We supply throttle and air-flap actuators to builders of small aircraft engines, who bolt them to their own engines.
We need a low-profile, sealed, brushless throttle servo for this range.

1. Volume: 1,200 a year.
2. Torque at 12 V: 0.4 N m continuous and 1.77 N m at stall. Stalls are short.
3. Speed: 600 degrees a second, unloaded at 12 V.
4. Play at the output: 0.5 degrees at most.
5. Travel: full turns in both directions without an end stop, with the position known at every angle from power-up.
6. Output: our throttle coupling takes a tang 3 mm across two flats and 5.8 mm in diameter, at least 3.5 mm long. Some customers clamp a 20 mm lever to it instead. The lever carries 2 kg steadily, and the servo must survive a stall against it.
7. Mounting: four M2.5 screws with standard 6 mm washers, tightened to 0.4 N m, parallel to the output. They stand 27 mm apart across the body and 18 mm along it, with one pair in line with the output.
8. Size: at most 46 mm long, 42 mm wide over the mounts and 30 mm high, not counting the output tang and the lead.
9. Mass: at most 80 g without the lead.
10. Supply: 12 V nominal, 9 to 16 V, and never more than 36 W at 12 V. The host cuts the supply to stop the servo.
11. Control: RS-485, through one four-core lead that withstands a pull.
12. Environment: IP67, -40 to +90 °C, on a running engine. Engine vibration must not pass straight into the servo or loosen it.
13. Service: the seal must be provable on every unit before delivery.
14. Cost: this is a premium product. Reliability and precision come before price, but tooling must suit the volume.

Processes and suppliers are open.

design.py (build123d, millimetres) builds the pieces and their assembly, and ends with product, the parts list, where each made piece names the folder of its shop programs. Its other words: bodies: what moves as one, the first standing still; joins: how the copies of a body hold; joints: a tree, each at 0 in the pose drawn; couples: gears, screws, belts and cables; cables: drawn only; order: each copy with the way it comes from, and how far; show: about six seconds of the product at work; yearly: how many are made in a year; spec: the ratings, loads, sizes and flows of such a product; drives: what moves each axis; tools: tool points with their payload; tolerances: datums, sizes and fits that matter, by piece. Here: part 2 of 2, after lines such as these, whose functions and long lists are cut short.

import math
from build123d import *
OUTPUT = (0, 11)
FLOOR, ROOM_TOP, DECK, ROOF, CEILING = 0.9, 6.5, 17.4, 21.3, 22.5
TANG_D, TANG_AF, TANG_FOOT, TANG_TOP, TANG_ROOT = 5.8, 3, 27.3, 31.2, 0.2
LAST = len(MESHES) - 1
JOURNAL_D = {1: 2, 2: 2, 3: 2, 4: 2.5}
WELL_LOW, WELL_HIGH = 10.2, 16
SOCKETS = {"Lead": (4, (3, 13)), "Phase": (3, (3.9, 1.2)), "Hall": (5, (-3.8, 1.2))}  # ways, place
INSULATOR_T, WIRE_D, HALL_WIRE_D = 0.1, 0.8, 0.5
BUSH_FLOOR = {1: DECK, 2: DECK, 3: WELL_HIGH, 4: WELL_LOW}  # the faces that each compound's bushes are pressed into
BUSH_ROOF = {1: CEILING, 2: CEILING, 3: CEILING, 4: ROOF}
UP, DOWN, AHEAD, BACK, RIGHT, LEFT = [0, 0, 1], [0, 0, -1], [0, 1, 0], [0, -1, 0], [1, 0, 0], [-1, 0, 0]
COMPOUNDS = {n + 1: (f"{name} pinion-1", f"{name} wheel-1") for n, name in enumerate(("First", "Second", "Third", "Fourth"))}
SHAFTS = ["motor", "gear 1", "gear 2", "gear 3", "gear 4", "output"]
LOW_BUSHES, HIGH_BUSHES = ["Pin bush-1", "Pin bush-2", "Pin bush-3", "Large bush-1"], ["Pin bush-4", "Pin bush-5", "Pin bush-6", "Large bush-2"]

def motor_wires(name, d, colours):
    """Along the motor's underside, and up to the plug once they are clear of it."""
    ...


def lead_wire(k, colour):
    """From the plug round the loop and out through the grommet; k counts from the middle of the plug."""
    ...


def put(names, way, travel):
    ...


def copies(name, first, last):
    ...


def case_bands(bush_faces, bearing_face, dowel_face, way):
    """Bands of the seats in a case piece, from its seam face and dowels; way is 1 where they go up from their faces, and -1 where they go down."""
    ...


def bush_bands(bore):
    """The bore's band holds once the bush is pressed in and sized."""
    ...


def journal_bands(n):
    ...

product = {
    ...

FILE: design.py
    # 12.2 mN m at the current limit x 238.1 gives 1.96 N m with the grease's friction of 0.08, and 1.77 up to 0.1; 24,000 rpm gives 605 degrees a second
    "drives": [{"joint": "output", "by": ["Motor stator-1", "Motor rotor-1"], "rated": 0.4, "peak": 1.77, "speed": 600, "brake": False}],
    "tools": [{"on": "Output shaft-1", "at": [*OUTPUT, TANG_TOP], "payload_kg": 2}],
    # Supply: 9 to 16 V, 12 V nominal, 3 A at most, from the host through the lead's red and black wires; the host cuts it to stop the servo.
    #   It passes a surge clamp and a ferrite filter to the motor driver, and to a step-down converter: 3.3 V, 500 mA, of which controller and sensors take 30 mA and the sending bus 40 mA.
    # Motor: three phase wires from a DRV8316 (35 V, 8 A, with its own gate drive and dead time). Its comparator ends each PWM cycle at 2.9 A, whatever the supply,
    #   at start, stall and reversal, so the 3 A plugs bear the peak; the controller cuts a stall within seconds.
    # Hall sensors: five wires to the controller. Angle sensor: on the board under the magnet, by SPI. Temperature: thermistor beside the driver, by which the current is turned down.
    # Bus: RS-485 on the yellow and white wires. The case is bonded to ground at the board's screws. There is no brake.
    "cables": [
        *[lead_wire(k - 1.5, colour) for k, colour in enumerate(("red", "black", "yellow", "white"))],
        *motor_wires("Phase", WIRE_D, ("yellow", "green", "blue")),
        *motor_wires("Hall", HALL_WIRE_D, ("red", "black", "yellow", "green", "blue")),
    ],
    "order": [
        {"put": ["Middle case-1"]},
        put(LOW_BUSHES, UP, 15),  # pressing closes a bush by 0.01, so all eight are sized again with their reamer once they are in
        {"group": "motor", "steps": [{"put": ["Motor stator-1", "Motor rotor-1"]}, put("Motor pinion-1", UP, 5)]},
        put("@motor", DOWN, 20),
        put(copies("Motor screw", 1, 2), UP, 8),
        {"group": "shaft", "steps": [{"put": ["Output shaft-1"]}, put("Magnet holder-1", DOWN, 5), put("Magnet-1", DOWN, 5),
                                     put(["Lower inner ring-1", "Lower outer ring-1"], DOWN, 5)]},
        put("@shaft", UP, 16),
        *[{"group": SHAFTS[n], "steps": [{"put": [small]}, put(large, DOWN if n == 1 else UP, 8)]} for n, (small, large) in COMPOUNDS.items()],
        # Each bush is filled with GREASE, and the teeth are coated with it, as their gear goes in: 0.5 g in all, with the seal's pocket and lip
        put("@gear 4", UP, 26), put("@gear 1", UP, 12), put("@gear 3", UP, 14), put("@gear 2", UP, 12),
        put(["Upper inner ring-1", "Upper outer ring-1"], UP, 12),
        put("Seam ring-2", UP, 13),
        {"group": "top", "steps": [{"put": ["Top case-1"]}, put(HIGH_BUSHES, DOWN, 8), put("Shaft seal-1", DOWN, 10),
                                   put(copies("Dowel", 1, 2), DOWN, 10)]},  # the dowels are pressed to height, so that they end clear of the motor
        put("@top", UP, 14),  # it takes up the bearing and the last gear, then the dowels' seats and the other gears, then the lip
        put(copies("Top screw", 1, 4), UP, 12),
        {"group": "board", "steps": [{"put": ["Board-1"]}, put("Angle sensor-1", UP, 3), put([f"{name} socket-1" for name in SOCKETS], DOWN, 3)]},
        put("@board", DOWN, 8),
        put(copies("Board screw", 1, 2), DOWN, 8),
        put(["Phase plug-1", "Hall plug-1"], DOWN, 5),  # they come on the motor's wires
        put("Seam ring-1", DOWN, 5),
        # The lead's free end is threaded out through the slot from inside, and its grommet is drawn home
        {"group": "bottom", "steps": [{"put": ["Bottom cover-1"]}, {"put": ["Lead grommet-1"], "path": [[0, -4, 0], [0, 0, 6]]}, put("Insulator-1", UP, 6)]},
        put("Lead plug-1", DOWN, 5),  # by finger, with the cover folded aside on 27 mm of wire; the servo is tried before it is closed
        put("@bottom", DOWN, 8),
        put(copies("Bottom screw", 1, 4), DOWN, 10),
        {"group": "port", "steps": [{"put": ["Port screw-1"]}, put("Port washer-1", LEFT, 4)]},
        put("@port", RIGHT, 12),
        put(copies("Eyelet liner", 1, 4), UP, 6),
        put("Wing pad-1", LEFT, 10), put("Wing pad-2", RIGHT, 10),
        put(copies("Eyelet", 1, 4), DOWN, 7),
    ],
    "show": [{"move": {"output": 90}, "seconds": 1.2}, {"move": {"output": 30}, "seconds": 0.8}, {"move": {"output": 180}, "seconds": 1.2},
             {"move": {"output": -180}, "seconds": 2}, {"move": {"output": 0}, "seconds": 1.2}],
    # The journals' alignment, the backlash and the bushes' grip rest on these bands, which lie about the sizes as drawn
    "tolerances": {
        "Top case": case_bands(BUSH_ROOF, ROOF, ROOF, 1),
        "Middle case": case_bands(BUSH_FLOOR, WELL_LOW, DECK, -1),
        "Pin bush": bush_bands(JOURNAL_D[1]),
        "Large bush": bush_bands(JOURNAL_D[LAST]),
        "Third pinion": journal_bands(3),
        "Fourth pinion": journal_bands(LAST),
    },
    "spec": {"grams": 70.5, "volts": 12, "watts": 36, "ip": 67, "loads": [{"joint": "output", "newton_metres": 1.77}]},  # 36 W is the stall; the rated torque takes about 8 W
}
